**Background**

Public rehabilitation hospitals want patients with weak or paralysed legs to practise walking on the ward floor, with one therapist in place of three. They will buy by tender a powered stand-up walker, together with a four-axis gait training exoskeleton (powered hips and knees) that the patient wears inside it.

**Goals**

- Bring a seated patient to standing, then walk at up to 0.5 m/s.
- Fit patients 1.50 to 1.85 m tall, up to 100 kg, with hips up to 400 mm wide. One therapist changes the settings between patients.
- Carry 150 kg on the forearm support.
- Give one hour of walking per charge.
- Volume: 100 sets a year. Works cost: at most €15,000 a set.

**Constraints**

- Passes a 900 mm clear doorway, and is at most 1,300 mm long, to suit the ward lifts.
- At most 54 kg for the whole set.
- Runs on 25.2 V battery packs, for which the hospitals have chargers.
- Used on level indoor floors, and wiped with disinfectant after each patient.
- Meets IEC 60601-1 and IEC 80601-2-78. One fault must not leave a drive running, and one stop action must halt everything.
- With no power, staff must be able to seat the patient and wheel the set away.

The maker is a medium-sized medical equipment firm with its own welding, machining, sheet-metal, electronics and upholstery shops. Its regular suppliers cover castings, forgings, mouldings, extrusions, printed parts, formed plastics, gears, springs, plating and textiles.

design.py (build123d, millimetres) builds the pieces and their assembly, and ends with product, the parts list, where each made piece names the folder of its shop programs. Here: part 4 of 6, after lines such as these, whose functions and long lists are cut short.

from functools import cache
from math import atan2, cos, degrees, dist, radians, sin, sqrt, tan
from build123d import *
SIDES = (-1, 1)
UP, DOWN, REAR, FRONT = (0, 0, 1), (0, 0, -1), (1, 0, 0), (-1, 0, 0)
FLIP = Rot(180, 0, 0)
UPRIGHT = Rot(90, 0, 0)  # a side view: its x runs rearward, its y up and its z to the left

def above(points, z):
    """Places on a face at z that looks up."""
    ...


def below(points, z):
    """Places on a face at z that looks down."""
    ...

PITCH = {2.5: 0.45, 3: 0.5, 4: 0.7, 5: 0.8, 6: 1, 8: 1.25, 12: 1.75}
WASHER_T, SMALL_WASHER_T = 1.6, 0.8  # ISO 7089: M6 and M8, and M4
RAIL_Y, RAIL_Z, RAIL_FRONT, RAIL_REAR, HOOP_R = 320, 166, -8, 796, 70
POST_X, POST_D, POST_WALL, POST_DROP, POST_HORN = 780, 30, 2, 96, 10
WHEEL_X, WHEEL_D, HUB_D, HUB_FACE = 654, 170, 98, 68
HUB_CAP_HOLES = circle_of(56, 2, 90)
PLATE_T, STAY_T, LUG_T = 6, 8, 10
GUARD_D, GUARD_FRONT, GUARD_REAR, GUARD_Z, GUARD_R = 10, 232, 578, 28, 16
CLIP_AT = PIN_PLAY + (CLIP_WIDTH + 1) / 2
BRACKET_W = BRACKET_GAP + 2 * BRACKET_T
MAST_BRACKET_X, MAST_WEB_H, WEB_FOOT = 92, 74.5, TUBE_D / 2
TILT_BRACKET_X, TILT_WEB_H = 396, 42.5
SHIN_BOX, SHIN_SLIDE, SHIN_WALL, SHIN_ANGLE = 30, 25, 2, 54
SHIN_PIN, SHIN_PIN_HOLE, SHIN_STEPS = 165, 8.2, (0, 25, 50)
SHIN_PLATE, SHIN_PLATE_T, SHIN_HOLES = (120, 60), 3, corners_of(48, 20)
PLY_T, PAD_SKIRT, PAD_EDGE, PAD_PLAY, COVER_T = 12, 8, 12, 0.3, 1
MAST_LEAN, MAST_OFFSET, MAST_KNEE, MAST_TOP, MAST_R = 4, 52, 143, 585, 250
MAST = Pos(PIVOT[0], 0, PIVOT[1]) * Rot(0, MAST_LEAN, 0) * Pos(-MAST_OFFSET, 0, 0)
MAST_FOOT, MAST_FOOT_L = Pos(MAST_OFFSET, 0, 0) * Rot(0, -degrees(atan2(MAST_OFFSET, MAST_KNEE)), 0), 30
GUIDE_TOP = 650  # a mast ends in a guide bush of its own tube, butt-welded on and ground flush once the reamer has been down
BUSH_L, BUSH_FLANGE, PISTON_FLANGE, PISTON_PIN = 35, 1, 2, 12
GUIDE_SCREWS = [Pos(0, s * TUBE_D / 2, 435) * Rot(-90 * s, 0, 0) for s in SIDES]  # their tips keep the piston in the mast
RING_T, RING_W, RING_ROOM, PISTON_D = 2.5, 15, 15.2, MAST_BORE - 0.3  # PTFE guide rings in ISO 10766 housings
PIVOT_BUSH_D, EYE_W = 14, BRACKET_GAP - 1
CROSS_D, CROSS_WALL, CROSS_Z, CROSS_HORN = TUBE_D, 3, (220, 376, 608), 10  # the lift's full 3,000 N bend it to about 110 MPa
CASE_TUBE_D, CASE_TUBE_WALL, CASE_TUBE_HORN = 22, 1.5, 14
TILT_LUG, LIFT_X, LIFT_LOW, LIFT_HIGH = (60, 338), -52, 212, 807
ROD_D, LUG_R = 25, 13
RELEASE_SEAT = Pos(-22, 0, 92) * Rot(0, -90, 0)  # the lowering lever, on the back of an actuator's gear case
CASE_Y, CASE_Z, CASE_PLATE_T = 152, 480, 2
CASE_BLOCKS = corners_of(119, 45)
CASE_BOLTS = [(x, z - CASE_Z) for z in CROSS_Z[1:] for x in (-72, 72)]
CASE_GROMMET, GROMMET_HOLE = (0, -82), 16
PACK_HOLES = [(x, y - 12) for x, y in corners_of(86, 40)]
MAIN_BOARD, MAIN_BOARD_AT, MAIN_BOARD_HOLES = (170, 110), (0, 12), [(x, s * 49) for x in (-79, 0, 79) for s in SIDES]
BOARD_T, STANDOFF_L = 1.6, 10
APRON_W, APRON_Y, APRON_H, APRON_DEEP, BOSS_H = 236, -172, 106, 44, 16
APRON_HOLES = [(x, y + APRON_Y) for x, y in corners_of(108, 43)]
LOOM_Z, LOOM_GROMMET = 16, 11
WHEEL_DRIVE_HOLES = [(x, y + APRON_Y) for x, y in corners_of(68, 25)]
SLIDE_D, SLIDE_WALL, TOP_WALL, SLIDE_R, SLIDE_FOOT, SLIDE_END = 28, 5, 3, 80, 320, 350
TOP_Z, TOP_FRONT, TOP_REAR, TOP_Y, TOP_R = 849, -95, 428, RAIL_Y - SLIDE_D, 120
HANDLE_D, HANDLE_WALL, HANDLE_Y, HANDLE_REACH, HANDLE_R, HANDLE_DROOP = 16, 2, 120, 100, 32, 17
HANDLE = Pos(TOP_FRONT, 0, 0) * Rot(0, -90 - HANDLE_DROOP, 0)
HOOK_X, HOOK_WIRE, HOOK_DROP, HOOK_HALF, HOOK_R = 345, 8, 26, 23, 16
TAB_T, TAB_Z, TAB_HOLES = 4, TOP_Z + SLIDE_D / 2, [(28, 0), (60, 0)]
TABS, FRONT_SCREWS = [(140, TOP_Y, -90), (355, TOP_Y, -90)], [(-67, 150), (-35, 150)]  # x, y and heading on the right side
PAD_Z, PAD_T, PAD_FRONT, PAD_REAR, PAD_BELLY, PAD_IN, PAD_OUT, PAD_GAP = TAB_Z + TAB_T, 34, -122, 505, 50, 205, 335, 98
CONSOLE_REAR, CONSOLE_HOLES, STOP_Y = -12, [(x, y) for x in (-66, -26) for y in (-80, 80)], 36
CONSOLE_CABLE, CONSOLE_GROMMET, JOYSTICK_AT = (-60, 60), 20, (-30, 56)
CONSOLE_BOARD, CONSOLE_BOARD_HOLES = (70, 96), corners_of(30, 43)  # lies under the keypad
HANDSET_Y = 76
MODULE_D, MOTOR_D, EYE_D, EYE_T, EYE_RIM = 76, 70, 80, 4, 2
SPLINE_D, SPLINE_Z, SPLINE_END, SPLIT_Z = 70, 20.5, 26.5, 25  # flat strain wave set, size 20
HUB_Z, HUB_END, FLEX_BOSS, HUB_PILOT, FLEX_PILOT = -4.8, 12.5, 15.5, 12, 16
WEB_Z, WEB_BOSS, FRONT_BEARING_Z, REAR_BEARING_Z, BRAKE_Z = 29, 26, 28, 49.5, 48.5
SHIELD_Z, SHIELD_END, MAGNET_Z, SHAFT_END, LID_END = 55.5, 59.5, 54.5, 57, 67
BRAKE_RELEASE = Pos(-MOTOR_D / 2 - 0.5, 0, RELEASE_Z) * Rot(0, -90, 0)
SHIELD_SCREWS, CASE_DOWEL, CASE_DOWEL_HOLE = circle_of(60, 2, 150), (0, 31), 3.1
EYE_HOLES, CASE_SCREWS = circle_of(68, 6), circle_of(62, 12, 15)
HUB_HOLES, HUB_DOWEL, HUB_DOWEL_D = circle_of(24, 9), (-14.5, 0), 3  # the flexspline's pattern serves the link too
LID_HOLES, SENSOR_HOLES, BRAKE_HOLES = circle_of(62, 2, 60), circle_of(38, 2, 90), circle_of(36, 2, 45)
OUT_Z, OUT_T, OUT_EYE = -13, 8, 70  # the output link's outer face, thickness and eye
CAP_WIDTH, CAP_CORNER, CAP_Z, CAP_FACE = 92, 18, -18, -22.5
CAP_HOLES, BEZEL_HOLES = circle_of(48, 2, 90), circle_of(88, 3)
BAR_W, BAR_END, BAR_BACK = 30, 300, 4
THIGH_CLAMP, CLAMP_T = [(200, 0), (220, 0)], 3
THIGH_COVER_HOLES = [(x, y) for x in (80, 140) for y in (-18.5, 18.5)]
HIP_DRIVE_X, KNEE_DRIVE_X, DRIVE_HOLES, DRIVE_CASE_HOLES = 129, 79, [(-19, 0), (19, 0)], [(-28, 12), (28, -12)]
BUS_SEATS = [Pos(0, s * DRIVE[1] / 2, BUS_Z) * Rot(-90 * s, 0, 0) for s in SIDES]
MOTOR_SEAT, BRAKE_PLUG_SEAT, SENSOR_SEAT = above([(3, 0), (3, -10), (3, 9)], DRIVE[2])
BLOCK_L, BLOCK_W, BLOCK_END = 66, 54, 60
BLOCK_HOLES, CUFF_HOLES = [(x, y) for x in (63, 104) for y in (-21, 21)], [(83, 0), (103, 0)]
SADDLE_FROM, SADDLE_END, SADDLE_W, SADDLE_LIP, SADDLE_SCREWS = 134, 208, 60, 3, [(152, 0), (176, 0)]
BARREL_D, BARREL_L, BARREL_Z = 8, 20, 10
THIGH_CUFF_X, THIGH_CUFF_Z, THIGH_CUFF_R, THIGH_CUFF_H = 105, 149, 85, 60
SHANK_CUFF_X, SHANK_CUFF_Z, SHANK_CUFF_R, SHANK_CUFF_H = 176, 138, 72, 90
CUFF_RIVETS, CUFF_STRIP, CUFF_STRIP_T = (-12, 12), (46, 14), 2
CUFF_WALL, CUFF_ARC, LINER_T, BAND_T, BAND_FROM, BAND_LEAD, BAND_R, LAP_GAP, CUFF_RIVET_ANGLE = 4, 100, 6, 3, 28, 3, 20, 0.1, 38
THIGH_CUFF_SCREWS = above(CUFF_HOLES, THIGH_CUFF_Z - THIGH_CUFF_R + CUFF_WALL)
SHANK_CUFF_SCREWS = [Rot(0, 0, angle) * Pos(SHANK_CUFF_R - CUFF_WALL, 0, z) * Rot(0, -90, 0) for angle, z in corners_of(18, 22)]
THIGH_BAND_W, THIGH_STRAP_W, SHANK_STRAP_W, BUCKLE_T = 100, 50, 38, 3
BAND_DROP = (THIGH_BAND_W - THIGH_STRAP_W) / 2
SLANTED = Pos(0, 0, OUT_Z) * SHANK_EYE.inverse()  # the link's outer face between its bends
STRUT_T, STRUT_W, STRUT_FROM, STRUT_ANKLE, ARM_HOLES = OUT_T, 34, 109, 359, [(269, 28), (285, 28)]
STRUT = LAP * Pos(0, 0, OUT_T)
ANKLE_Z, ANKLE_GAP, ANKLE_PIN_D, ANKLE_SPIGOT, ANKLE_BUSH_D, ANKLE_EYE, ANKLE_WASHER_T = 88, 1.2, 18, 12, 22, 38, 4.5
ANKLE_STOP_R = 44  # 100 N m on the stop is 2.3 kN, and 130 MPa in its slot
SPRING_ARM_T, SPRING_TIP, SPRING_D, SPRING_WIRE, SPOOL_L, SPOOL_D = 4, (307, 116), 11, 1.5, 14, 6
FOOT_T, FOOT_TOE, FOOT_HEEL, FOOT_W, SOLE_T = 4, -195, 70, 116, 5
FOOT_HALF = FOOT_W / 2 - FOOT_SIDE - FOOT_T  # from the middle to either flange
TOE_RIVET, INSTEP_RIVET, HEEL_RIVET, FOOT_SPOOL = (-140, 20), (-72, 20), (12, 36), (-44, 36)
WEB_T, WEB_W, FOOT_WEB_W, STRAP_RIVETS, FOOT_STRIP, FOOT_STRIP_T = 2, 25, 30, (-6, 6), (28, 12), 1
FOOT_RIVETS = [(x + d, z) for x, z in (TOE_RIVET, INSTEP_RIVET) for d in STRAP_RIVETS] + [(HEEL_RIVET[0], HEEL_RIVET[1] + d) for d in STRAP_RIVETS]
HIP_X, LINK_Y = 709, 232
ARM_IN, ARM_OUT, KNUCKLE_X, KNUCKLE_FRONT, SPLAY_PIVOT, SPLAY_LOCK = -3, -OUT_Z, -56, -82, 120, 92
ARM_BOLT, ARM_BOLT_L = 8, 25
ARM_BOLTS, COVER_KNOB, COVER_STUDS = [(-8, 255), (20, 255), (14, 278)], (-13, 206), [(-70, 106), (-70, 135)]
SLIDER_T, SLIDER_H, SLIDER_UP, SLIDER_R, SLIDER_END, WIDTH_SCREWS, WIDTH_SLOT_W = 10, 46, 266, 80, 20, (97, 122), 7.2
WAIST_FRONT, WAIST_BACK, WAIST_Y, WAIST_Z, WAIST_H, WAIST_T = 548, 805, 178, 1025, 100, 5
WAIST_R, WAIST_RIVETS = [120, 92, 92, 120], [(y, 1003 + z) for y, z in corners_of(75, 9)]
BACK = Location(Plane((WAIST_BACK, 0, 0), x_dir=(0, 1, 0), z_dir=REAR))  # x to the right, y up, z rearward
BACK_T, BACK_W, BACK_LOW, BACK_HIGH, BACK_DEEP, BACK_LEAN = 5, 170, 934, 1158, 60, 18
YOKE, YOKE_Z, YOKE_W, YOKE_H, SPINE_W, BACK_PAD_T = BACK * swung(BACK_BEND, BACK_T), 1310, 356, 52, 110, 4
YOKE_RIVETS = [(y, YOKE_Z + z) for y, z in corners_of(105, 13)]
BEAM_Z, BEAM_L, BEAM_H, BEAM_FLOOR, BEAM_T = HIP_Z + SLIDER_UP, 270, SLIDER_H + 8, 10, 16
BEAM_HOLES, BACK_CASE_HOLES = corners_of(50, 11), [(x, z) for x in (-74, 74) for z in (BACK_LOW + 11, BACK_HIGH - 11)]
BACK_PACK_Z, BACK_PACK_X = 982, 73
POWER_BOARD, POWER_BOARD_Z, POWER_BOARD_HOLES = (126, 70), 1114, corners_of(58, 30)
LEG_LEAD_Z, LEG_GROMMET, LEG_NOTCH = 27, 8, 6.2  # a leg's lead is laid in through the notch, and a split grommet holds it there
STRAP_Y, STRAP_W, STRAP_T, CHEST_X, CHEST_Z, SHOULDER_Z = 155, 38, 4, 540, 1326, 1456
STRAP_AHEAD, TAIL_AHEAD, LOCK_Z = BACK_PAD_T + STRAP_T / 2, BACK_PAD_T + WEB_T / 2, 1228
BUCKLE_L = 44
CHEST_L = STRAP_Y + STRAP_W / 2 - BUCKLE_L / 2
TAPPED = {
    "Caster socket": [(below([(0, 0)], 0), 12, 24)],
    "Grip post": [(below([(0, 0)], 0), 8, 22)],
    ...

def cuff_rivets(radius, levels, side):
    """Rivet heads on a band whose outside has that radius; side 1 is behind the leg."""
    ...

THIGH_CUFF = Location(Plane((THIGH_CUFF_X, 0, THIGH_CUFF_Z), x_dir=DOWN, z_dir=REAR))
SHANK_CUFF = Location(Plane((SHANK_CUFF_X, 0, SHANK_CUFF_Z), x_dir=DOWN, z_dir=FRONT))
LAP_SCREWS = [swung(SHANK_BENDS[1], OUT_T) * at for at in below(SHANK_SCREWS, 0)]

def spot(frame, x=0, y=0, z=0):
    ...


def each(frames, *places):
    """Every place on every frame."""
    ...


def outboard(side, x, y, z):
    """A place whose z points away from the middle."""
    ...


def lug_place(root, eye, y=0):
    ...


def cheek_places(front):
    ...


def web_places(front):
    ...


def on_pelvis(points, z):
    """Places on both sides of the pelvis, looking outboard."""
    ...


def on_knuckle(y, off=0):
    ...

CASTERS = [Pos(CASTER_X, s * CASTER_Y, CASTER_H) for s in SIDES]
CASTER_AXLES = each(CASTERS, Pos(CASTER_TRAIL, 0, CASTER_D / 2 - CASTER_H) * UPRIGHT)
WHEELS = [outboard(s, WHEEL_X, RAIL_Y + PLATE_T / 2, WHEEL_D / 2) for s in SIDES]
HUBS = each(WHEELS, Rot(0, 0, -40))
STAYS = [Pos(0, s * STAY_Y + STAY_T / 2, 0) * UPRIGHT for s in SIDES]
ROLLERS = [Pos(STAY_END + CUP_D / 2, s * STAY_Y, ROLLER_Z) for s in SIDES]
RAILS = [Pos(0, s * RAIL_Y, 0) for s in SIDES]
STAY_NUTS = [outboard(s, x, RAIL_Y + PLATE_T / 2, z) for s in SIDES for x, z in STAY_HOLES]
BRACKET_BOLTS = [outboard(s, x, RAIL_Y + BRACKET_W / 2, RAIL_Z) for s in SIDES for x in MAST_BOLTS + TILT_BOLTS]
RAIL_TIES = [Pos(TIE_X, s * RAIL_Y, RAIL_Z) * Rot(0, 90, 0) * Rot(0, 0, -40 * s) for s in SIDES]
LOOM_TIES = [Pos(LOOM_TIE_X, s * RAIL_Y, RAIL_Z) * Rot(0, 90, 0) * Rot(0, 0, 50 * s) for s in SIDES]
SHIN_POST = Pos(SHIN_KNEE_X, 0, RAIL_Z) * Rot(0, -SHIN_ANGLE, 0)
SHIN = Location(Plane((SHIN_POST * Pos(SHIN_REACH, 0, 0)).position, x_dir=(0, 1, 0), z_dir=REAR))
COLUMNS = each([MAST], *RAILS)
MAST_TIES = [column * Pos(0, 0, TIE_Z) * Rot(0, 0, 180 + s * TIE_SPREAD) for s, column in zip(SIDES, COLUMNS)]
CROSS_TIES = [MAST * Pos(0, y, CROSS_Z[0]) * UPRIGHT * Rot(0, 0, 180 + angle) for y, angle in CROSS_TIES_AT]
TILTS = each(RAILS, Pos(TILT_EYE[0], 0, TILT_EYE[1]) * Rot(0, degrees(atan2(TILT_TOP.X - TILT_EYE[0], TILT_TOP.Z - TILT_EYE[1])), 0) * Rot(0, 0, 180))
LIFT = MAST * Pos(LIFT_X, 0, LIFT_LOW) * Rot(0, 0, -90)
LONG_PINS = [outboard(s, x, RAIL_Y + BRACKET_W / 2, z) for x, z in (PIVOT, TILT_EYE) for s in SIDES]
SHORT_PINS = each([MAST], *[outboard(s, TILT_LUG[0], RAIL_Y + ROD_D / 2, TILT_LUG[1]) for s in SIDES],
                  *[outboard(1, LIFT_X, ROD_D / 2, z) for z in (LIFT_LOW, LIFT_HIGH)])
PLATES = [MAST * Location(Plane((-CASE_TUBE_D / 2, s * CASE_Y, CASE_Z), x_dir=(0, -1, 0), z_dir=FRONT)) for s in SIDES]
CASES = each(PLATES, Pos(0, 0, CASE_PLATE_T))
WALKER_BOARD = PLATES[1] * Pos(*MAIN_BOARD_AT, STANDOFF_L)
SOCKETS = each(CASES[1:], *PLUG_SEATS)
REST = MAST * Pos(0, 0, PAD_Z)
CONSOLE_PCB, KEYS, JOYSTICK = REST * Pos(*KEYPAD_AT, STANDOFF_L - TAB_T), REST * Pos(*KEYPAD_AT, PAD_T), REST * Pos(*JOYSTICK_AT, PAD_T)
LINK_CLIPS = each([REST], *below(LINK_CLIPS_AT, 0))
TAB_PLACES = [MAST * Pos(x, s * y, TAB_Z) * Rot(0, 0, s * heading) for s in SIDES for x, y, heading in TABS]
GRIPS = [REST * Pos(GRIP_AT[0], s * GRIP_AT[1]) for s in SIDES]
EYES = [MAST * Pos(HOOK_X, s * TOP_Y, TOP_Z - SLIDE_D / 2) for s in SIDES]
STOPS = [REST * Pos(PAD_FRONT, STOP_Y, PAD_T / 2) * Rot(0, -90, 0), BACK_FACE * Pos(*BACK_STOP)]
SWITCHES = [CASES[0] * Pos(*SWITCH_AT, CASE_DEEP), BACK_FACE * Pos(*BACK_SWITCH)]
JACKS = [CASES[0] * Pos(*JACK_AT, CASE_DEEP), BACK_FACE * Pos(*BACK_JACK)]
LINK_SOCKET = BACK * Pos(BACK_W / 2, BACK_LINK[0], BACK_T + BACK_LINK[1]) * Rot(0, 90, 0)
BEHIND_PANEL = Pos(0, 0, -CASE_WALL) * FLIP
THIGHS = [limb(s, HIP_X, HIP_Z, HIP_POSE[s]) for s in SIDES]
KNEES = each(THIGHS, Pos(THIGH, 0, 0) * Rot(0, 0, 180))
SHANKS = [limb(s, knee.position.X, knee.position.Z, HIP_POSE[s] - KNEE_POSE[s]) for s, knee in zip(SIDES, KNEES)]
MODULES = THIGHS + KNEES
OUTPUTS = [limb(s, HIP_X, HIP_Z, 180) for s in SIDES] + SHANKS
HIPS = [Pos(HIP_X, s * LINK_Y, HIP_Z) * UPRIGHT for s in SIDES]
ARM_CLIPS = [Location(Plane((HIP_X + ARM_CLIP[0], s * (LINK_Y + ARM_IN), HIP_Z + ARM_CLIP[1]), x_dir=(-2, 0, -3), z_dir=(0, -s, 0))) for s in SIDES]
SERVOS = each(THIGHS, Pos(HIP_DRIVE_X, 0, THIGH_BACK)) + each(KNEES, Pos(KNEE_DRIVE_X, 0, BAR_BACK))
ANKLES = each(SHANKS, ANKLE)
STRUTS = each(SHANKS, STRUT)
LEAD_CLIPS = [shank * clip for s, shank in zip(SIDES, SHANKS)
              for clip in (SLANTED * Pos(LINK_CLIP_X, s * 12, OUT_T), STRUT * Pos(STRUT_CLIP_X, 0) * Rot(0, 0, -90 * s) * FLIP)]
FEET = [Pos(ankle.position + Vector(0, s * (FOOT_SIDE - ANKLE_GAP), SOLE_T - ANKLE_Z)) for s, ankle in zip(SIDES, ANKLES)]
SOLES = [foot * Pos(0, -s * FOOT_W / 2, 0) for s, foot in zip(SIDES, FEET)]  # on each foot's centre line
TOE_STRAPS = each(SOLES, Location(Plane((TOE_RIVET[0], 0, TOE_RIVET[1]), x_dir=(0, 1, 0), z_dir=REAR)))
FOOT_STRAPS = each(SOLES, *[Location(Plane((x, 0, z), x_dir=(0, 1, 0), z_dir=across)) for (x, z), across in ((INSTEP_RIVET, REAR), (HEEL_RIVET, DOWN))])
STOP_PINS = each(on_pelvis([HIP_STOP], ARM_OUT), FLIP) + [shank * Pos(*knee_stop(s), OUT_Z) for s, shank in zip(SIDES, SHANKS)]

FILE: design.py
STOP_PINS += each(ANKLES, Pos(-ANKLE_STOP_R, 0, -STRUT_T))
CUFFS = each(KNEES, THIGH_CUFF) + each(SHANKS, SHANK_CUFF)
BANDS = [cuff * FLIP if k % 2 else cuff for k, cuff in enumerate(CUFFS)]
SPRING_ARMS = [STRUTS[0] * Pos(0, 0, -SPRING_ARM_T), STRUTS[1] * FLIP]
SPOOLS = [shank * STRUT * Pos(SPRING_TIP[0], -s * SPRING_TIP[1], -SPRING_ARM_T) * FLIP for s, shank in zip(SIDES, SHANKS)]
SPOOLS += [sole * outboard(s, FOOT_SPOOL[0], FOOT_HALF + FOOT_T, FOOT_SPOOL[1]) for s, sole in zip(SIDES, SOLES)]
SPRING_ENDS = [at.position for at in each(SPOOLS[:2], Pos(0, 0, SPOOL_L / 2 + 1.5)) + each(SPOOLS[2:], Pos(0, 0, SPOOL_L / 2 - 1))]
SPRING_L = round((SPRING_ENDS[0] - SPRING_ENDS[2]).length + SPOOL_D + 2 * SPRING_WIRE + 0.2, 1)
BEAM = BACK * Pos(0, BEAM_Z, BACK_T)
WIDTH_CLAMPS = each([BEAM], *above([(s * x, 0) for s in SIDES for x in WIDTH_SCREWS], BEAM_FLOOR + SLIDER_T))
BACK_BOARD = BACK * Pos(0, POWER_BOARD_Z, STANDOFF_L)
CHEST = Location(Plane((CHEST_X - STRAP_T / 2, 0, CHEST_Z), x_dir=(0, -1, 0), z_dir=FRONT))


PLACES = {
    "Base hoop": [Pos(0, 0, RAIL_Z)],
    "Caster socket": CASTERS,
    "Rear post": each(RAILS, Pos(POST_X, 0, RAIL_Z) * Rot(0, 90, 0)),
    "Axle plate": each(RAILS, Pos(0, PLATE_T / 2, 0) * UPRIGHT),
    "Side guard": RAILS,
    "Guard loop": RAILS,
    "Guard peg": [Pos(GUARD_FRONT - GUARD_D / 2, -RAIL_Y, GUARD_Z + GUARD_R) * Rot(0, -90, 0)],
    "Shin stub": [Pos(RAIL_FRONT, 0, RAIL_Z)],
    "Shin post": [SHIN_POST],
    "Shin slide": [SHIN_POST],
    "Shin plate": [SHIN],
    "Shin board": [SHIN * Pos(0, 0, SHIN_PLATE_T)],
    "Shin cushion": [SHIN * Pos(0, 0, SHIN_PLATE_T)],
    "Shin cover": [SHIN * Pos(0, 0, SHIN_PLATE_T)],
    "Shin screw": each([SHIN], *below(SHIN_HOLES, 0)),
    "Lock screw": [SHIN_POST * Pos(SHIN_PIN, 0, SHIN_BOX / 2)],
    "Lock nut": [SHIN_POST * Pos(SHIN_PIN, 0, -SHIN_BOX / 2) * FLIP],
    "Rail plug": each(RAILS, Pos(RAIL_REAR, 0, RAIL_Z) * Rot(0, 90, 0)),
    "Post plug": each(RAILS, Pos(POST_X, 0, RAIL_Z - POST_DROP) * FLIP),
    "Caster stem": CASTERS,
    "Caster fork": CASTERS,
    "Caster wheel": CASTER_AXLES,
    "Caster tyre": CASTER_AXLES,
    "Hub motor axle": WHEELS,
    "Wheel release": WHEELS,
    "Hub motor shell": HUBS,
    "Rear tyre": HUBS,
    "Axle nut": each(WHEELS, Pos(0, 0, -PLATE_T) * FLIP),
    "Hub cap": each(HUBS, Pos(0, 0, HUB_FACE)),
    "Hub cap screw": each(HUBS, *above(HUB_CAP_HOLES, HUB_FACE + 3)),
    "Left anti tip stay": STAYS[:1],
    "Right anti tip stay": STAYS[1:],
    "Roller cup": ROLLERS,
    "Ball unit": ROLLERS,
    "Ball": ROLLERS,
    "Stay bolt": each(STAY_NUTS, Pos(0, 0, -PLATE_T - STAY_T) * FLIP),
    "Stay washer": STAY_NUTS,
    "Stay nut": each(STAY_NUTS, Pos(0, 0, WASHER_T)),
    "Mast cheek": cheek_places(MAST_BRACKET_X),
    "Mast web": web_places(MAST_BRACKET_X),
    "Tilt cheek": cheek_places(TILT_BRACKET_X),
    "Tilt web": web_places(TILT_BRACKET_X),
    "Bracket bolt": BRACKET_BOLTS,
    "Bracket nut": each(BRACKET_BOLTS, Pos(0, 0, -BRACKET_W) * FLIP),
    "Mast tube": COLUMNS,
    "Mast foot": each(COLUMNS, MAST_FOOT),

    "Pivot bush": each(COLUMNS, MAST_FOOT * Pos(0, EYE_W / 2, 0) * UPRIGHT),
    "Cross tube": [MAST * Pos(0, 0, CROSS_Z[0]) * Rot(0, 0, 90)],
    "Case tube": [MAST * Pos(0, 0, z) * Rot(0, 0, 90) for z in CROSS_Z[1:]],
    "Tilt lug": [lug_place((0, TILT_LUG[1]), TILT_LUG, s * RAIL_Y) for s in SIDES],
    "Lower lift lug": [lug_place((0, CROSS_Z[0]), (LIFT_X, LIFT_LOW))],
    "Upper lift lug": [lug_place((TOP_FRONT, TOP_Z), (LIFT_X, LIFT_HIGH))],
    "Guide bush": each(COLUMNS, Pos(0, 0, MAST_TOP)),
    "Guide piston": each(COLUMNS, Pos(0, 0, SLIDE_FOOT)),
    "Bush ring": each(COLUMNS, Pos(0, 0, GUIDE_TOP)),
    "Piston ring": each(COLUMNS, Pos(0, 0, SLIDE_FOOT - RING_ROOM)),
    "Guide washer": each(COLUMNS, *GUIDE_SCREWS),
    "Guide screw": each(each(COLUMNS, *GUIDE_SCREWS), Pos(0, 0, SMALL_WASHER_T)),
    "Piston pin": each(COLUMNS, Pos(0, 13, SLIDE_FOOT + PISTON_PIN) * UPRIGHT),
    "Tilt actuator": TILTS,
    "Tilt rod": TILTS,
    "Tilt release": each(TILTS, RELEASE_SEAT),
    "Lift actuator": [LIFT],
    "Lift rod": [LIFT],
    "Lift release": [LIFT * RELEASE_SEAT],
    "Long pin": LONG_PINS,
    "Short pin": SHORT_PINS,
    "Long pin clip": each(LONG_PINS, Pos(0, 0, -BRACKET_W - CLIP_AT)),
    "Short pin clip": each(SHORT_PINS, Pos(0, 0, -ROD_D - CLIP_AT)),
    "Rail tie": RAIL_TIES,
    "Mast tie": MAST_TIES,
    "Loom tie": LOOM_TIES,
    "Cross tie": CROSS_TIES,
    "Battery plate": PLATES[:1],
    "Control plate": PLATES[1:],
    "Plate nut": each(PLATES, *below(CASE_BOLTS, -CASE_TUBE_D)),
    "Tray nut": each(PLATES[:1], *below(PACK_HOLES, 0), *above(WHEEL_DRIVE_HOLES + APRON_HOLES, CASE_PLATE_T)),
    "Plate screw": each(CASES, *above(CASE_BOLTS, 0)),
    "Grommet": each(PLATES, Pos(*CASE_GROMMET)),
    "Battery case": CASES[:1],
    "Control case": CASES[1:],
    "Case block": each(CASES, *[Pos(x, y) * Rot(0, 0, 180 * (x < 0)) for x, y in CASE_BLOCKS]),
    "Case screw": each(PLATES, *below(CASE_BLOCKS, 0)),
    "Walker battery": CASES[:1],
    "Wheel drive": [PLATES[0] * Pos(0, APRON_Y) * FLIP],
    "Battery screw": each(CASES[:1], *above(PACK_HOLES, 3)),
    "Wheel drive screw": each(PLATES[:1], *below(WHEEL_DRIVE_HOLES, -3)),
    "Wheel drive cover": [PLATES[0] * Pos(0, APRON_Y) * FLIP],
    "Loom grommet": [PLATES[0] * Pos(s * APRON_W / 2, APRON_Y, -LOOM_Z) * Rot(0, -90 * s, 0) for s in SIDES],
    "Apron screw": each(PLATES[:1], *below(APRON_HOLES, -BOSS_H)),
    "Walker board": [WALKER_BOARD],
    "Power board": [BACK_BOARD],
    "Standoff": each([WALKER_BOARD], *above(MAIN_BOARD_HOLES, -STANDOFF_L)),
    "Back standoff": each([BACK_BOARD], *above(POWER_BOARD_HOLES, -STANDOFF_L)),
    "Board screw": each([WALKER_BOARD], *above(MAIN_BOARD_HOLES, BOARD_T)),
    "Back board screw": each([BACK_BOARD], *above(POWER_BOARD_HOLES, BOARD_T)),
    "Main switch": SWITCHES,
    "Stop button": STOPS,
    "Switch nut": each(SWITCHES, BEHIND_PANEL),
    "Stop nut": each(STOPS, BEHIND_PANEL),
    "Charge jack": JACKS,
    "Jack nut": each(JACKS, BEHIND_PANEL),
    "Panel socket": SOCKETS,
    "Plug": SOCKETS,
    "Socket nut": each(SOCKETS, BEHIND_PANEL),
    "Sliding tube": COLUMNS,
    "Top rail": [MAST * Pos(0, 0, TOP_Z)],
    "Front handle": [MAST * Pos(0, 0, TOP_Z) * HANDLE],
    "Slide plug": each(COLUMNS, Pos(SLIDE_END, 0, TOP_Z) * Rot(0, 90, 0)),
    "Top plug": [MAST * Pos(TOP_REAR, s * TOP_Y, TOP_Z) * Rot(0, 90, 0) for s in SIDES],
    "Hook eye": EYES,
    "Snap hook": each(EYES, Pos(0, 0, HOOK_WIRE / 2 + 3 - HOOK_DROP)),
    "Pad tab": TAB_PLACES,
    "Console plate": [MAST * Pos(0, 0, TAB_Z)],
    "Console grommet": [MAST * Pos(*CONSOLE_CABLE, TAB_Z)],
    "Console": [REST],
    "Console screw": each([MAST], *below(CONSOLE_HOLES, TAB_Z)),
    "Console board": [CONSOLE_PCB],
    "Console standoff": each([CONSOLE_PCB], *above(CONSOLE_BOARD_HOLES, -STANDOFF_L)),
    "Console board screw": each([CONSOLE_PCB], *above(CONSOLE_BOARD_HOLES, BOARD_T)),
    "Keypad": [KEYS],
    "Joystick": [JOYSTICK],
    "Joystick nut": [JOYSTICK * Pos(0, 0, -3) * FLIP],
    "Arm board": [REST * Pos(0, 0, PLY_T) * FLIP, REST],
    "Left arm pad": [REST],
    "Left arm cover": [REST],
    "Right arm pad": [REST],
    "Right arm cover": [REST],
    "Pad screw": each(TAB_PLACES, *below(TAB_HOLES, 0)) + each([MAST], *below([(x, s * y) for s in SIDES for x, y in FRONT_SCREWS], TAB_Z)),
    "Link clip": LINK_CLIPS,
    "Grip post": GRIPS,
    "Grip": each(GRIPS, Pos(0, 0, PAD_T)),
    "Grip washer": each(GRIPS, Pos(0, 0, -TAB_T) * FLIP),
    "Grip screw": each(GRIPS, Pos(0, 0, -TAB_T - 2) * FLIP),
    "Handset": [MAST * Pos(0, 0, TOP_Z) * Pos((HANDLE * Pos(0, HANDSET_Y, HANDLE_REACH)).position) * Rot(0, -10, 0)],
    "Gear housing": MODULES,
    "Motor housing": MODULES,
    "End shield": MODULES,
    "Rotor shaft": MODULES,
    "Output hub": OUTPUTS,
    "Output ring": OUTPUTS,
    "Sensor stem": OUTPUTS,
    "Sensor board": each(MODULES, Pos(0, 0, SHIELD_END)),
    "Sensor lid": MODULES,
    "Lead sleeve": MODULES,
    "Output bearing outer": MODULES,
    "Output bearing inner": OUTPUTS,
    "Rotor bearing outer": each(MODULES, Pos(0, 0, FRONT_BEARING_Z), Pos(0, 0, REAR_BEARING_Z)),
    "Rotor bearing inner": each(MODULES, Pos(0, 0, FRONT_BEARING_Z), Pos(0, 0, REAR_BEARING_Z)),
    "Preload washer": MODULES,
    "Circular spline": MODULES,
    "Flexspline": OUTPUTS,
    "Wave generator": MODULES,
    "Stator": MODULES,
    "Rotor": MODULES,
    "Brake magnet": MODULES,
    "Brake disc": MODULES,
    "Brake release": each(MODULES, BRAKE_RELEASE),
    "Code disc": MODULES,
    "Output magnet": each(OUTPUTS, Pos(0, 0, MAGNET_Z)),
    "Housing seal": each(MODULES, Pos(0, 0, SPLIT_Z - 1)),
    "Housing screw": each(MODULES, *above(CASE_SCREWS, SHIELD_END)),
    "Shield screw": each(MODULES, *above(SHIELD_SCREWS, SHIELD_END)),
    "Shield dowel": each(MODULES, *below([CASE_DOWEL], SHIELD_END)),
    "Spline dowel": each(MODULES, *above([CASE_DOWEL], SPLINE_Z - 5)),
    "Flexspline screw": each(OUTPUTS, *above(HUB_HOLES, FLEX_BOSS)),
    "Brake screw": each(MODULES, *above(BRAKE_HOLES, SHIELD_END)),
    "Sensor screw": each(MODULES, *above(SENSOR_HOLES, SHIELD_END + BOARD_T)),
    "Lid screw": each(MODULES, *above(LID_HOLES, LID_END - 1)),
    "Eye screw": each(MODULES, *below(EYE_HOLES, -EYE_T)),
    "Output screw": each(OUTPUTS, *below(HUB_HOLES, OUT_Z)),
    "Output dowel": each(OUTPUTS, *below([HUB_DOWEL], 1.5)),
    "Stop pin": STOP_PINS,
    "Joint shroud": OUTPUTS,
    "Joint bezel": OUTPUTS,
    "Joint lid": OUTPUTS,
    "Shroud screw": each(OUTPUTS, *below(CAP_HOLES, CAP_Z)),
    "Bezel screw": each(OUTPUTS, *below(BEZEL_HOLES, CAP_FACE + 2.5)),
    "Upper thigh link": THIGHS,
    "Lower thigh link": KNEES,
    "Thigh clamp": each(THIGHS, Pos(0, 0, -EYE_T - 3)),
    "Thigh screw": each(THIGHS, *below(THIGH_CLAMP, -EYE_T - 3)),
    "Thigh cover": THIGHS,
    "Thigh cover screw": each(THIGHS, *below(THIGH_COVER_HOLES, -EYE_T - 4)),
    "Servo drive": SERVOS,
    "Bus plug": each(SERVOS, *BUS_SEATS),
    "Drive plug": each(SERVOS, MOTOR_SEAT),
    "Brake plug": each(SERVOS, BRAKE_PLUG_SEAT),
    "Sensor plug": each(SERVOS, SENSOR_SEAT),
    "Servo screw": each(SERVOS, *above(DRIVE_HOLES, 3)),
    "Hip drive case": SERVOS[:2],
    "Drive case screw": each(SERVOS[:2], *above(DRIVE_CASE_HOLES, 4)),
    "Cuff block": SERVOS[2:],
    "Knee trim": KNEES,
    "Block insert": each(KNEES, *below(BLOCK_HOLES, BAR_BACK)),
    "Block screw": each(KNEES, *below(BLOCK_HOLES, -EYE_T - 4)),
    "Thigh saddle": KNEES,
    "Thigh cuff": CUFFS[:2],
    "Thigh cuff insert": each(KNEES, *above(CUFF_HOLES, BLOCK_END)),
    "Thigh cuff screw": each(KNEES, *THIGH_CUFF_SCREWS),
    "Thigh liner": CUFFS[:2],
    "Thigh band": [band * Pos(0, 0, s * BAND_DROP) for s, band in zip(SIDES, BANDS)],
    "Thigh rivet": each(BANDS[:2], *cuff_rivets(THIGH_CUFF_R + BAND_T + CUFF_STRIP_T, CUFF_RIVETS, -1)),
    "Thigh strap": BANDS[:2],
    "Strap rivet": each(BANDS[:2], *cuff_rivets(THIGH_CUFF_R + WEB_T + CUFF_STRIP_T, CUFF_RIVETS, 1)),
    "Cuff strip": each(BANDS[:2], *cuff_rivets(THIGH_CUFF_R + BAND_T, [0], -1), *cuff_rivets(THIGH_CUFF_R + WEB_T, [0], 1))
    + each(BANDS[2:], *cuff_rivets(SHANK_CUFF_R + BAND_T, [0], 1)),
    "Shank link": each(SHANKS, SLANTED),
    "Ankle strut": [STRUTS[0], STRUTS[1] * Pos(0, 0, STRUT_T) * FLIP],
    "Shank key": each(STRUTS, Pos(0, 0, STRUT_T)),
    "Shank screw": each(each(SHANKS, SLANTED), *LAP_SCREWS),
    "Lead clip": LEAD_CLIPS,
    "Shank saddle": SHANKS,
    "Shank cuff": CUFFS[2:],
    "Saddle insert": each(each(CUFFS[2:], *SHANK_CUFF_SCREWS), Pos(0, 0, -CUFF_WALL)),
    "Shank cuff screw": each(CUFFS[2:], *SHANK_CUFF_SCREWS),
    "Barrel nut": each(each(SHANKS, SLANTED), *above(SADDLE_SCREWS, OUT_T + BARREL_Z - 0.1)),
    "Saddle screw": each(each(SHANKS, SLANTED), *below(SADDLE_SCREWS, 0)),
    "Shank liner": CUFFS[2:],
    "Shank band": BANDS[2:],
    "Shank rivet": each(BANDS[2:], *cuff_rivets(SHANK_CUFF_R + BAND_T + CUFF_STRIP_T, CUFF_RIVETS, 1)),
    "Shank strap": BANDS[2:],
    "Cuff buckle": BANDS[2:],
    "Buckle rivet": each(BANDS[2:], *cuff_rivets(SHANK_CUFF_R + BAND_T + BUCKLE_T, CUFF_RIVETS, -1)),
    "Ankle bush": ANKLES,
    "Ankle pin": ANKLES,
    "Ankle washer": each(ANKLES, Pos(0, 0, ANKLE_GAP + FOOT_T)),
    "Ankle screw": each(ANKLES, Pos(0, 0, ANKLE_GAP + FOOT_T + ANKLE_WASHER_T)),
    "Spring arm": SPRING_ARMS,
    "Spring arm screw": [strut * Pos(x, -s * y, -SPRING_ARM_T) * FLIP for s, strut in zip(SIDES, STRUTS) for x, y in ARM_HOLES],
    "Spring spool": SPOOLS,
    "Spool screw": each(SPOOLS[:2], *below([(0, 0)], -SPRING_ARM_T)) + each(SPOOLS[2:], *below([(0, 0)], -FOOT_T)),
    "Ankle spring": [Location(Plane((a + b) / 2, x_dir=(b - a).cross(Vector(0, 1, 0)), z_dir=b - a)) * Pos(0, 0, -SPRING_L / 2)
                     for a, b in zip(SPRING_ENDS, SPRING_ENDS[2:])],
    "Left foot plate": FEET[:1],
    "Right foot plate": FEET[1:],
    "Sole": each(SOLES, Pos(0, -FOOT_W / 2, -SOLE_T)),
    "Insole": each(SOLES, Pos(0, -FOOT_W / 2, FOOT_T)),
    "Toe strap": TOE_STRAPS,
    "Toe tab": TOE_STRAPS,
    "Foot strap": FOOT_STRAPS,
    "Foot tab": FOOT_STRAPS,
    "Foot strip": [strap * Pos(s * (FOOT_HALF - WEB_T), 0) * Rot(0, -90 * s, 0)
                   for k in range(2) for strap in (TOE_STRAPS[k], *FOOT_STRAPS[2 * k:2 * k + 2]) for s in SIDES],
    "Foot rivet": each(SOLES, *[outboard(s, x, FOOT_HALF + FOOT_T, z) for s in SIDES for x, z in FOOT_RIVETS]),
    "Left hip bracket": HIPS[:1],
    "Right hip bracket": HIPS[1:],
    "Left pelvis arm": HIPS[:1],
    "Right pelvis arm": HIPS[1:],
    "Splay pivot screw": on_knuckle(SPLAY_PIVOT),
    "Splay lock screw": on_knuckle(SPLAY_LOCK, 3),
    "Splay washer": on_knuckle(SPLAY_LOCK),
    "Cable clip": ARM_CLIPS,
    "Left hip cover": HIPS[:1],
    "Right hip cover": HIPS[1:],
    "Cover knob": on_pelvis([COVER_KNOB], ARM_OUT + 5),
    "Cover stud": on_pelvis(COVER_STUDS, ARM_OUT + 5),
    "Left width slide": [Pos(HIP_X, 0, BEAM_Z)],
    "Right width slide": [Pos(HIP_X, 0, BEAM_Z)],
    "Arm bolt": each(on_pelvis(ARM_BOLTS, ARM_IN - SLIDER_T), FLIP),
    "Back beam": [BEAM],
    "Width washer": WIDTH_CLAMPS,
    "Width screw": each(WIDTH_CLAMPS, Pos(0, 0, WASHER_T)),
    "Beam screw": each([BEAM], *below(BEAM_HOLES, -BACK_T)),
    "Back plate": [BACK],
    "Back case": [BACK * Pos(0, 0, BACK_T)],
    "Back case screw": each([BACK], *below(BACK_CASE_HOLES, 0)),
    "Link socket": [LINK_SOCKET],
    "Link plug": [LINK_SOCKET],
    "Link nut": [LINK_SOCKET * BEHIND_PANEL],
    "Leg grommet": [BACK * Pos(s * BACK_W / 2, POWER_BOARD_Z, BACK_T + LEG_LEAD_Z) * Rot(0, -90 * s, 0) for s in SIDES],
    "Back battery": [BACK * Pos(0, BACK_PACK_Z, BACK_T)],
    "Back battery screw": each([BACK], *above([(s * BACK_PACK_X, BACK_PACK_Z) for s in SIDES], BACK_T + 3)),
    "Waist band": [Pos(0, 0, WAIST_Z)],
    "Waist tape": [Pos(WAIST_FRONT - WAIST_T / 2, 0, WAIST_Z) * Rot(0, -90, 0)],
    "Waist washer": each([BACK], *below(WAIST_RIVETS, -WAIST_T)),
    "Waist rivet": each([BACK], *above(WAIST_RIVETS, BACK_T)),
    "Back pad": [YOKE * Pos(0, 0, -BACK_PAD_T)],
    "Yoke washer": each([YOKE], *below(YOKE_RIVETS, -BACK_PAD_T)),
    "Yoke rivet": each([YOKE], *above(YOKE_RIVETS, BACK_T)),
    "Lumbar cushion": [BACK * Rot(0, 180, 0)],
    "Yoke cushion": [YOKE * Pos(0, 0, -BACK_PAD_T) * Rot(0, 180, 0)],
    "Shoulder strap": [Pos(0, s * STRAP_Y, 0) * UPRIGHT for s in SIDES],
    "Strap tail": [Pos(0, s * STRAP_Y, 0) * UPRIGHT for s in SIDES],
    "Ladder lock": each([YOKE], *below([(s * STRAP_Y, LOCK_Z) for s in SIDES], -BACK_PAD_T)),
    "Chest strap": [CHEST * Pos(-s * (BUCKLE_L + CHEST_L) / 2, 0) for s in SIDES],
    "Chest buckle": [CHEST],
}

# ---------------------------------------------------------------- parts list
BLUE, GREY, CHARCOAL, WHITE, BLACK = "#2b3590 paint", "#5d6064 paint", "#2c2d30 paint", "#eef0f3 paint", "#1b1b1d paint"
BLUE_PLASTIC, GREY_PLASTIC, PALE, CLOTH = "#2b3590 plastic", "#56595e plastic", "#cfd2d4 plastic", "black rubber"
CASTER = "medical swivel castor 100 mm with toe brake, M12 stem, 100 kg"
HUB_MOTOR = "geared brushless hub motor wheel 170 mm, 24 V 120 W 12 N m, with power-off brake and latching freewheel lever"
BALL_UNIT = "press-in ball transfer unit, 22 mm steel ball, 130 kg"
TILT_ACTUATOR = "linear actuator 24 V 3000 N, stroke 107 (eyes 340 to 447), self-locking, with limit switches, Hall sensor and braked hand lowering"
LIFT_ACTUATOR = ("linear actuator 24 V 3000 N, stroke 200, self-locking, push-only safety spline and safety nut, "
                 "with limit switches, Hall sensor and braked hand lowering")
JOINT_MOTOR = "frameless brushless motor 50 x 8, 24 V 150 W 0.30 N m, with Hall sensors"
REDUCER = "flat strain wave reducer set, size 20, 160:1"
OUTPUT_BEARING = "crossed roller bearing CRBH 3510 UU, 35 x 60 x 10, with lip seals"
BRAKE = "thin power-off brake 46 mm, 0.3 N m, gap set by its maker, 24 V, held open with 1.2 W, with quarter-turn hand release"
SERVO = ("miniature servo drive 24 V 10 A, 20 A peak, CAN, with two safe-torque-off inputs, separate logic supply, brake output, "
         "thermistor input and coded latching plugs")
CONNECTOR = "keyed 8-pole panel connector, socket and plug, 30 V 8 A"
LINK_CONNECTOR = "keyed 12-pole breakaway panel connector, socket and plug, 30 V 2 A"
RATIO = 160

# Made pieces: material and finish.
MADE = {
    "Base hoop": ("structural steel S355", BLUE),
    "Caster socket": ("mild steel S235", BLUE),
    "Rear post": ("mild steel S235", BLUE),
    "Axle plate": ("structural steel S355", BLUE),
    "Side guard": ("structural steel S355", BLUE),
    "Guard loop": ("mild steel S235", BLUE),
    "Guard peg": ("mild steel S235", BLUE),
    "Shin stub": ("mild steel S235", BLUE),
    "Shin post": ("mild steel S235", BLUE),
    "Shin slide": ("stainless steel 304", "stainless steel 304"),
    "Shin plate": ("stainless steel 304", "stainless steel 304"),
    "Shin board": ("plywood", CHARCOAL),
    "Shin cushion": ("foam", GREY_PLASTIC),
    "Shin cover": ("leather", "#2c2d30 plastic"),
    "Hub cap": ("PA12", WHITE),
    "Left anti tip stay": ("structural steel S355", GREY),
    "Right anti tip stay": ("structural steel S355", GREY),
    "Roller cup": ("mild steel S235", GREY),
    "Mast cheek": ("structural steel S355", GREY),
    "Mast web": ("structural steel S355", GREY),
    "Tilt cheek": ("structural steel S355", GREY),
    "Tilt web": ("structural steel S355", GREY),
    "Mast tube": ("structural steel S355", BLUE),
    "Mast foot": ("structural steel S355", BLUE),
    "Pivot bush": ("phosphor bronze", "phosphor bronze"),
    "Cross tube": ("structural steel S355", BLUE),
    "Case tube": ("structural steel S355", BLUE),
    "Tilt lug": ("structural steel S355", BLUE),
    "Lower lift lug": ("structural steel S355", BLUE),
    "Upper lift lug": ("structural steel S355", BLUE),
    "Guide bush": ("structural steel S355", BLUE),
    "Guide piston": ("aluminium 6061-T6", "aluminium 6061-T6"),
    "Long pin": ("stainless steel 303", "stainless steel 304"),
    "Short pin": ("stainless steel 303", "stainless steel 304"),
    "Battery plate": ("aluminium 5052-H32", GREY),
    "Control plate": ("aluminium 5052-H32", GREY),
    "Battery case": ("ABS V0", GREY_PLASTIC),
    "Control case": ("ABS V0", GREY_PLASTIC),
    "Case block": ("PA12", GREY_PLASTIC),
    "Wheel drive cover": ("PA12", CHARCOAL),
    "Walker board": ("FR4", "green plastic"),
    "Power board": ("FR4", "green plastic"),
    "Sliding tube": ("structural steel S355", "chrome"),
    "Top rail": ("structural steel S355", BLUE),
    "Front handle": ("stainless steel 304", "stainless steel 304"),
    "Hook eye": ("stainless steel 304", "stainless steel 304"),
    "Pad tab": ("structural steel S355", BLUE),
    "Console plate": ("structural steel S355", BLUE),
    "Console": ("PA12", "#a4a7ab paint"),
    "Console board": ("FR4", "green plastic"),
    "Arm board": ("plywood", CHARCOAL),
    "Left arm pad": ("foam", GREY_PLASTIC),
    "Left arm cover": ("leather", GREY_PLASTIC),
    "Right arm pad": ("foam", GREY_PLASTIC),
    "Right arm cover": ("leather", GREY_PLASTIC),
    "Grip post": ("aluminium 6061-T6", BLACK),
    "Gear housing": ("aluminium 6061-T6", BLACK),
    "Motor housing": ("aluminium 6061-T6", BLACK),
    "End shield": ("aluminium 6061-T6", BLACK),
    "Rotor shaft": ("stainless steel 303", "stainless steel 304"),
    "Output hub": ("aluminium 7075-T6", "aluminium 7075-T6"),
    "Output ring": ("aluminium 7075-T6", "aluminium 7075-T6"),
    "Sensor stem": ("aluminium 6061-T6", "aluminium 6061-T6"),
    "Sensor board": ("FR4", "green plastic"),
    "Sensor lid": ("PA12", BLACK),
    "Stop pin": ("alloy steel 42CrMo4", "blackened steel"),
    "Joint shroud": ("PA12", WHITE),
    "Joint bezel": ("PA12", BLUE),
    "Joint lid": ("PA12", WHITE),
    "Upper thigh link": ("aluminium 7075-T6", "aluminium 7075-T6"),
    "Lower thigh link": ("aluminium 7075-T6", "aluminium 7075-T6"),
    "Thigh clamp": ("stainless steel 304", "stainless steel 304"),
    "Thigh cover": ("PA12", WHITE),
    "Hip drive case": ("PA12", "#a4a7ab paint"),
    "Cuff block": ("PA12", WHITE),
    "Knee trim": ("PA12", WHITE),
    "Thigh saddle": ("PA12", "black plastic"),
    "Thigh cuff": ("aluminium 5052-H32", BLACK),
    "Thigh liner": ("foam", CLOTH),
    "Thigh band": ("fabric", CLOTH),
    "Thigh strap": ("fabric", CLOTH),
    "Shank link": ("aluminium 5052-H32", "#85888c paint"),
    "Ankle strut": ("aluminium 6061-T6", BLACK),
    "Shank key": ("stainless steel 303", "stainless steel 304"),
    "Shank saddle": ("PA12", "black plastic"),
    "Shank cuff": ("aluminium 5052-H32", BLACK),
    "Shank liner": ("foam", CLOTH),
    "Shank band": ("fabric", CLOTH),
    "Shank strap": ("fabric", CLOTH),
    "Ankle bush": ("phosphor bronze", "phosphor bronze"),
    "Ankle pin": ("stainless steel 303", "stainless steel 304"),
    "Spring arm": ("aluminium 7075-T6", "#c2a05a paint"),
    "Spring spool": ("stainless steel 303", "stainless steel 304"),
    "Ankle spring": ("spring steel", "#c2a05a paint"),
    "Left foot plate": ("aluminium 5052-H32", BLACK),
    "Right foot plate": ("aluminium 5052-H32", BLACK),
    "Sole": ("rubber", "black rubber"),
    "Toe strap": ("fabric", CLOTH),
    "Toe tab": ("fabric", CLOTH),
    "Foot strap": ("fabric", CLOTH),
    "Foot tab": ("fabric", CLOTH),
    "Left hip bracket": ("aluminium 7075-T6", "aluminium 7075-T6"),
    "Right hip bracket": ("aluminium 7075-T6", "aluminium 7075-T6"),
    "Left pelvis arm": ("aluminium 6061-T6", "aluminium 6061-T6"),
    "Right pelvis arm": ("aluminium 6061-T6", "aluminium 6061-T6"),
    "Left hip cover": ("PA12", WHITE),
    "Right hip cover": ("PA12", WHITE),
    "Left width slide": ("aluminium 7075-T6", BLACK),
    "Right width slide": ("aluminium 7075-T6", BLACK),
    "Back beam": ("aluminium 6061-T6", BLACK),
    "Back plate": ("aluminium 7075-T6", BLACK),
    "Back case": ("PA12", WHITE),
    "Waist band": ("fabric", CLOTH),
    "Waist tape": ("fabric", CLOTH),
    "Back pad": ("fabric", CLOTH),
    "Shoulder strap": ("fabric", CLOTH),
    "Strap tail": ("fabric", CLOTH),
    "Chest strap": ("fabric", CLOTH),
    "Lumbar cushion": ("foam", CLOTH),
    "Yoke cushion": ("foam", CLOTH),
    "Cuff strip": ("aluminium 5052-H32", BLACK),
    "Foot strip": ("stainless steel 304", "stainless steel 304"),
}

# Bought units: trade name, material, finish and grams.
UNITS = {
    "Lock screw": ("tommy screw M8 x 40", "stainless steel 304", "stainless steel 304", 45),
    "Lock nut": ("hexagon weld nut M8, DIN 929", "mild steel S235", BLUE, 6),
    "Rail plug": ("ribbed tube plug 35 x 2.5", "LDPE", BLUE_PLASTIC, 5),
    "Post plug": ("ribbed tube plug 30 x 2", "LDPE", BLUE_PLASTIC, 4),
    "Caster stem": (CASTER, "mild steel S235", "zinc steel", 70),
    "Caster fork": (CASTER, "PA6-GF30", PALE, 260),
    "Caster wheel": (CASTER, "PA6", PALE, 110),
    "Caster tyre": (CASTER, "TPU", "#55585c plastic", 70),
    "Hub motor axle": (HUB_MOTOR, "steel C45", "blackened steel", 1700),
    "Hub motor shell": (HUB_MOTOR, "aluminium A380", BLUE, 800),
    "Rear tyre": (HUB_MOTOR, "rubber", "black rubber", 600),
    "Wheel release": (HUB_MOTOR, "mild steel S235", BLACK, 22),
    "Ball unit": (BALL_UNIT, "steel C45", "blackened steel", 100),
    "Ball": (BALL_UNIT, "bearing steel 100Cr6", "blackened steel", 44),
    "Bush ring": ("flanged polymer plain bearing 28 x 30 x 36, flange 35 x 1", "acetal (POM)", "black plastic", 5),
    "Piston ring": ("split PTFE-bronze guide ring 25 x 30 x 15", "PTFE", "#6b5a3c plastic", 10),
    "Tilt actuator": (TILT_ACTUATOR, "PA6-GF30", PALE, 1350),
    "Tilt rod": (TILT_ACTUATOR, "aluminium 6061-T6", PALE, 250),
    "Tilt release": (TILT_ACTUATOR, "PA6-GF30", PALE, 4),
    "Lift actuator": (LIFT_ACTUATOR, "PA6-GF30", PALE, 1650),
    "Lift rod": (LIFT_ACTUATOR, "aluminium 6061-T6", PALE, 400),
    "Lift release": (LIFT_ACTUATOR, "PA6-GF30", PALE, 4),
    "Rail tie": ("cable tie 4.8 x 160", "PA6", "black plastic", 1),
    "Mast tie": ("cable tie 4.8 x 200", "PA6", "black plastic", 1),
    "Loom tie": ("cable tie 4.8 x 200", "PA6", BLUE_PLASTIC, 1),
    "Cross tie": ("cable tie 4.8 x 160", "PA6", BLUE_PLASTIC, 1),
    "Grommet": ("grommet for a 16 mm hole in 2 mm sheet", "rubber", "black rubber", 1),
    "Walker battery": ("lithium-ion battery pack 25.2 V 10 Ah with BMS protection, fuse and thermistor", "ABS V0", "black plastic", 1500),
    "Wheel drive": ("dual brushless wheel controller 24 V 2 x 10 A with brake outputs, CAN", "aluminium 6061-T6", BLACK, 320),
    "Loom grommet": ("grommet for an 11 mm hole in a 2.5 mm wall", "rubber", "black rubber", 1),
    "Main switch": ("rocker switch 30 V 20 A, M16 bush", "PA6", "black plastic", 14),
    "Stop button": ("latching emergency stop button, 4 positive-opening NC 30 V 3 A, M16 bush", "PA6", "#d8281e plastic", 22),
    "Switch nut": ("panel nut M16 x 1", "brass C360", "nickel", 3),
    "Stop nut": ("panel nut M16 x 1", "brass C360", "nickel", 3),
    "Panel socket": (CONNECTOR, "PA6", PALE, 6),
    "Plug": (CONNECTOR, "PA6", PALE, 9),
    "Socket nut": ("panel nut M12 x 1", "brass C360", "nickel", 2),
    "Slide plug": ("ribbed tube plug 28 x 5", "LDPE", BLUE_PLASTIC, 3),
    "Top plug": ("ribbed tube plug 28 x 3", "LDPE", BLUE_PLASTIC, 3),
    "Snap hook": ("snap hook 6 x 60, DIN 5299 C", "stainless steel 316", "stainless steel 304", 28),
    "Console grommet": ("grommet for a 20 mm hole in 4 mm sheet", "rubber", "black rubber", 1),

    "Keypad": ("self-adhesive membrane keypad, six keys and a common line, 3.3 V", "PET", GREY_PLASTIC, 7),
    "Joystick": ("spring-centred two-axis Hall thumb joystick 3.3 V, M16 bush", "PA6", "black plastic", 14),
    "Joystick nut": ("panel nut M16 x 1", "brass C360", "nickel", 3),
    "Link clip": ("self-adhesive cable clip 6 mm", "PA6", "black plastic", 1),
    "Grip": ("push-on hand grip for a 22 mm bar", "rubber", "#55585c plastic", 55),
    "Grip washer": ("large washer 8.4 x 24 x 2, DIN 9021", "mild steel S235", "zinc steel", 6),
    "Handset": ("four-key actuator handset with hook, plain contacts, 3.3 V", "ABS", PALE, 110),
    "Lead sleeve": ("slit slide-in grommet for an 8 mm slot", "silicone", "black rubber", 1),
    "Output bearing outer": (OUTPUT_BEARING, "bearing steel 100Cr6", "steel C45", 70),
    "Output bearing inner": (OUTPUT_BEARING, "bearing steel 100Cr6", "steel C45", 60),
    "Preload washer": ("bearing preload wave washer 17 x 20.8, free height 1.5, 20 N", "spring steel", "blackened steel", 0.2),
    "Circular spline": (REDUCER, "ductile iron", "steel C45", 65),
    "Flexspline": (REDUCER, "alloy steel 42CrMo4", "steel C45", 25),
    "Wave generator": (REDUCER, "bearing steel 100Cr6", "steel C45", 45),
    "Stator": (JOINT_MOTOR, "copper", "copper", 62),
    "Rotor": (JOINT_MOTOR, "steel C45", "blackened steel", 25),
    "Brake magnet": (BRAKE, "mild steel S235", "zinc steel", 50),
    "Brake disc": (BRAKE, "steel C45", "blackened steel", 14),
    "Brake release": (BRAKE, "PA6-GF30", "black plastic", 2),
    "Code disc": ("reflective encoder disc 25 mm with hub, 12 mm bore", "aluminium 6061-T6", "chrome", 1),
    "Servo drive": (SERVO, "aluminium 6061-T6", "#b8973a paint", 25),
    "Bus plug": (SERVO, "PA6", "black plastic", 3),
    "Drive plug": (SERVO, "PA6", "black plastic", 1),
    "Brake plug": (SERVO, "PA6", "black plastic", 1),
    "Sensor plug": (SERVO, "PA6", "black plastic", 1),
    "Lead clip": ("self-adhesive cable clip 3 mm", "PA6", "black plastic", 1),
    "Barrel nut": ("barrel nut M5, 8 x 20", "mild steel S235", "zinc steel", 6),
    "Cuff buckle": ("curved ladder buckle 38 mm", "aluminium 6061-T6", "aluminium 6061-T6", 18),
    "Ankle washer": ("solid countersunk washer M6, 25 x 4.5", "stainless steel 303", "stainless steel 304", 12),
    "Insole": ("pressure insole with four force sensors and CAN node, 24 V", "TPU", "black plastic", 55),
    "Splay washer": ("hardened clamping washer 6.4 x 14 x 3", "steel C45", "blackened steel", 3),
    "Cable clip": ("self-adhesive cable clip 6 mm", "PA6", "black plastic", 1),
    "Cover knob": ("knurled knob screw 26, M5 x 12", "PA6", "black plastic", 7),
    "Cover stud": ("knurled knob screw 18, M5 x 12", "PA6", "black plastic", 4),
    "Link socket": (LINK_CONNECTOR, "PA6", PALE, 6),
    "Link plug": (LINK_CONNECTOR, "PA6", PALE, 9),
    "Link nut": ("panel nut M12 x 1", "brass C360", "nickel", 2),
    "Leg grommet": ("split grommet for an 8 mm hole in a 2.5 mm wall", "rubber", "black rubber", 1),
    "Back battery": ("lithium-ion battery pack 25.2 V 5.7 Ah with BMS protection, fuse and thermistor", "ABS V0", "black plastic", 760),
    "Waist washer": ("rivet washer 4.3 x 16 x 1", "stainless steel 304", "stainless steel 304", 1.5),
    "Yoke washer": ("rivet washer 4.3 x 16 x 1", "stainless steel 304", "stainless steel 304", 1.5),
    "Ladder lock": ("ladder lock buckle 38 to 25 mm", "acetal (POM)", "black plastic", 8),
    "Chest buckle": ("side-release buckle 25 mm", "acetal (POM)", "black plastic", 12),
}

STANDARD = {
    "Shin screw": "TAPPING 4.2x13",
    "Axle nut": "ISO7040 M12",
    "Hub cap screw": "ISO10642 M3x8",
    "Stay bolt": "ISO10642 M8x30",
    "Stay washer": "ISO7089 M8",
    "Stay nut": "ISO7040 M8",
    "Bracket bolt": "ISO7380 M6x55",
    "Bracket nut": "ISO7040 M6",
    "Guide washer": "ISO7089 M4",
    "Guide screw": "ISO7380 M4x4",
    "Piston pin": "ISO2338 4x26",
    "Long pin clip": "DIN6799 8",
    "Short pin clip": "DIN6799 8",
    "Plate nut": "ISO10511 M4",
    "Tray nut": "CLINCH M4",
    "Plate screw": "ISO7380 M4x30",
    "Case screw": "TAPPING 4.2x13",
    "Battery screw": "ISO7380 M4x8",
    "Wheel drive screw": "ISO7380 M4x8",
    "Apron screw": "ISO7380 M4x20",
    "Standoff": "STANDOFF M3x10",
    "Back standoff": "STANDOFF M3x10",  # the hardened stainless grade, for hard sheet
    "Board screw": "ISO7380 M3x8",
    "Back board screw": "ISO7380 M3x8",
    "Charge jack": "JACK 5.5x2.1",
    "Jack nut": "ISO4035 M8x1",
    "Console screw": "TAPPING 4.2x13",
    "Console standoff": "STANDOFF M3x10",
    "Console board screw": "ISO7380 M3x8",
    "Pad screw": "TAPPING 4.2x13",
    "Grip screw": "ISO4762 M8x25",
    "Rotor bearing outer": "BEARING 6801",
    "Rotor bearing inner": "BEARING 6801",
    "Output magnet": "MAGNET 6x2.5",
    "Housing seal": "ORING 70x1.5",
    "Housing screw": "ISO4762 M3x45",
    "Shield screw": "ISO10642 M3x10",
    "Shield dowel": "ISO2338 3x10",
    "Spline dowel": "ISO2338 3x16",
    "Flexspline screw": "ISO4762 M4x10",
    "Brake screw": "ISO10642 M3x10",
    "Sensor screw": "ISO4762 M2.5x6",
    "Lid screw": "ISO10642 M3x10",
    "Eye screw": "ISO10642 M4x12",
    "Output screw": "ISO4762 M4x16",
    "Output dowel": "ISO2338 3x12",
    "Shroud screw": "ISO10642 M3x12",
    "Bezel screw": "TAPPING 2.2x6.5",
    "Thigh screw": "ISO4762 M5x18",
    "Thigh cover screw": "ISO4762 M3x10",
    "Servo screw": "ISO4762 M3x10",
    "Drive case screw": "ISO4762 M3x10",
    "Block insert": "INSERT M4x8",
    "Block screw": "ISO4762 M4x20",
    "Thigh cuff insert": "INSERT M5x8",
    "Thigh cuff screw": "ISO10642 M5x16",
    "Thigh rivet": "RIVET 4x9",
    "Strap rivet": "RIVET 4x8",
    "Saddle insert": "INSERT M4x8",
    "Shank cuff screw": "ISO10642 M4x12",
    "Shank screw": "ISO10642 M6x20",
    "Saddle screw": "ISO7380 M5x25",
    "Shank rivet": "RIVET 4x9",
    "Buckle rivet": "RIVET 4x10",
    "Ankle screw": "ISO10642 M6x20",
    "Spring arm screw": "ISO7380 M4x10",
    "Spool screw": "ISO7380 M3x8",
    "Foot rivet": "RIVET 4x7",
    "Splay pivot screw": "ISO4762 M6x40",
    "Splay lock screw": "ISO4762 M6x40",
    "Arm bolt": f"ISO7380 M{ARM_BOLT}x{ARM_BOLT_L}",
    "Width washer": "ISO7089 M6",
    "Width screw": "ISO4762 M6x20",
    "Beam screw": "ISO10642 M4x12",
    "Back case screw": "TAPPING 4.2x16",
    "Back battery screw": "ISO7380 M4x8",
    "Waist rivet": "RIVET 4x11",
    "Yoke rivet": "RIVET 4x10",
}


def thread(male, size, pitch, start, end):
    return {"male": male, "d": size, "pitch": pitch, "from": start, "to": end}


# Threads of bought units, along their z: male, size, pitch, from, to.
UNIT_THREADS = {"Caster stem": (True, 12, 1.75, 0, 20), "Hub motor axle": (True, 12, 1.75, -2, -24), "Main switch": (True, 16, 1, 0, -10),
                "Stop button": (True, 16, 1, 0, -10), "Switch nut": (False, 16, 1, 0, 3), "Stop nut": (False, 16, 1, 0, 3),
                "Panel socket": (True, 12, 1, 0, -13), "Socket nut": (False, 12, 1, 0, 3), "Cover knob": (True, 5, 0.8, 0, -12),
                "Cover stud": (True, 5, 0.8, 0, -12), "Lock screw": (True, 8, 1.25, 0, -40), "Barrel nut": (False, 5, 0.8, -4, 4),
                "Lock nut": (False, 8, 1.25, 0, 6.5), "Joystick": (True, 16, 1, 0, -10), "Joystick nut": (False, 16, 1, 0, 3),
                "Link socket": (True, 12, 1, 0, -13), "Link nut": (False, 12, 1, 0, 3)}


def pieces():
    listed = {name: {"folder": name.lower().replace(" ", "_"), "material": material, "finish": finish} for name, (material, finish) in MADE.items()}
    listed |= {name: dict(zip(("bought", "material", "finish", "grams"), unit)) for name, unit in UNITS.items()}
    listed |= {name: {"bought": size} for name, size in STANDARD.items()}
    for name, holes in TAPPED.items():
        listed[name]["threads"] = [thread(False, size, PITCH[size], spot(at), spot(at, z=-depth)) for mouths, size, depth in holes for at in mouths]
    for name, (male, size, pitch, start, end) in UNIT_THREADS.items():
        listed[name]["threads"] = [thread(male, size, pitch, [0, 0, start], [0, 0, end])]
    return listed
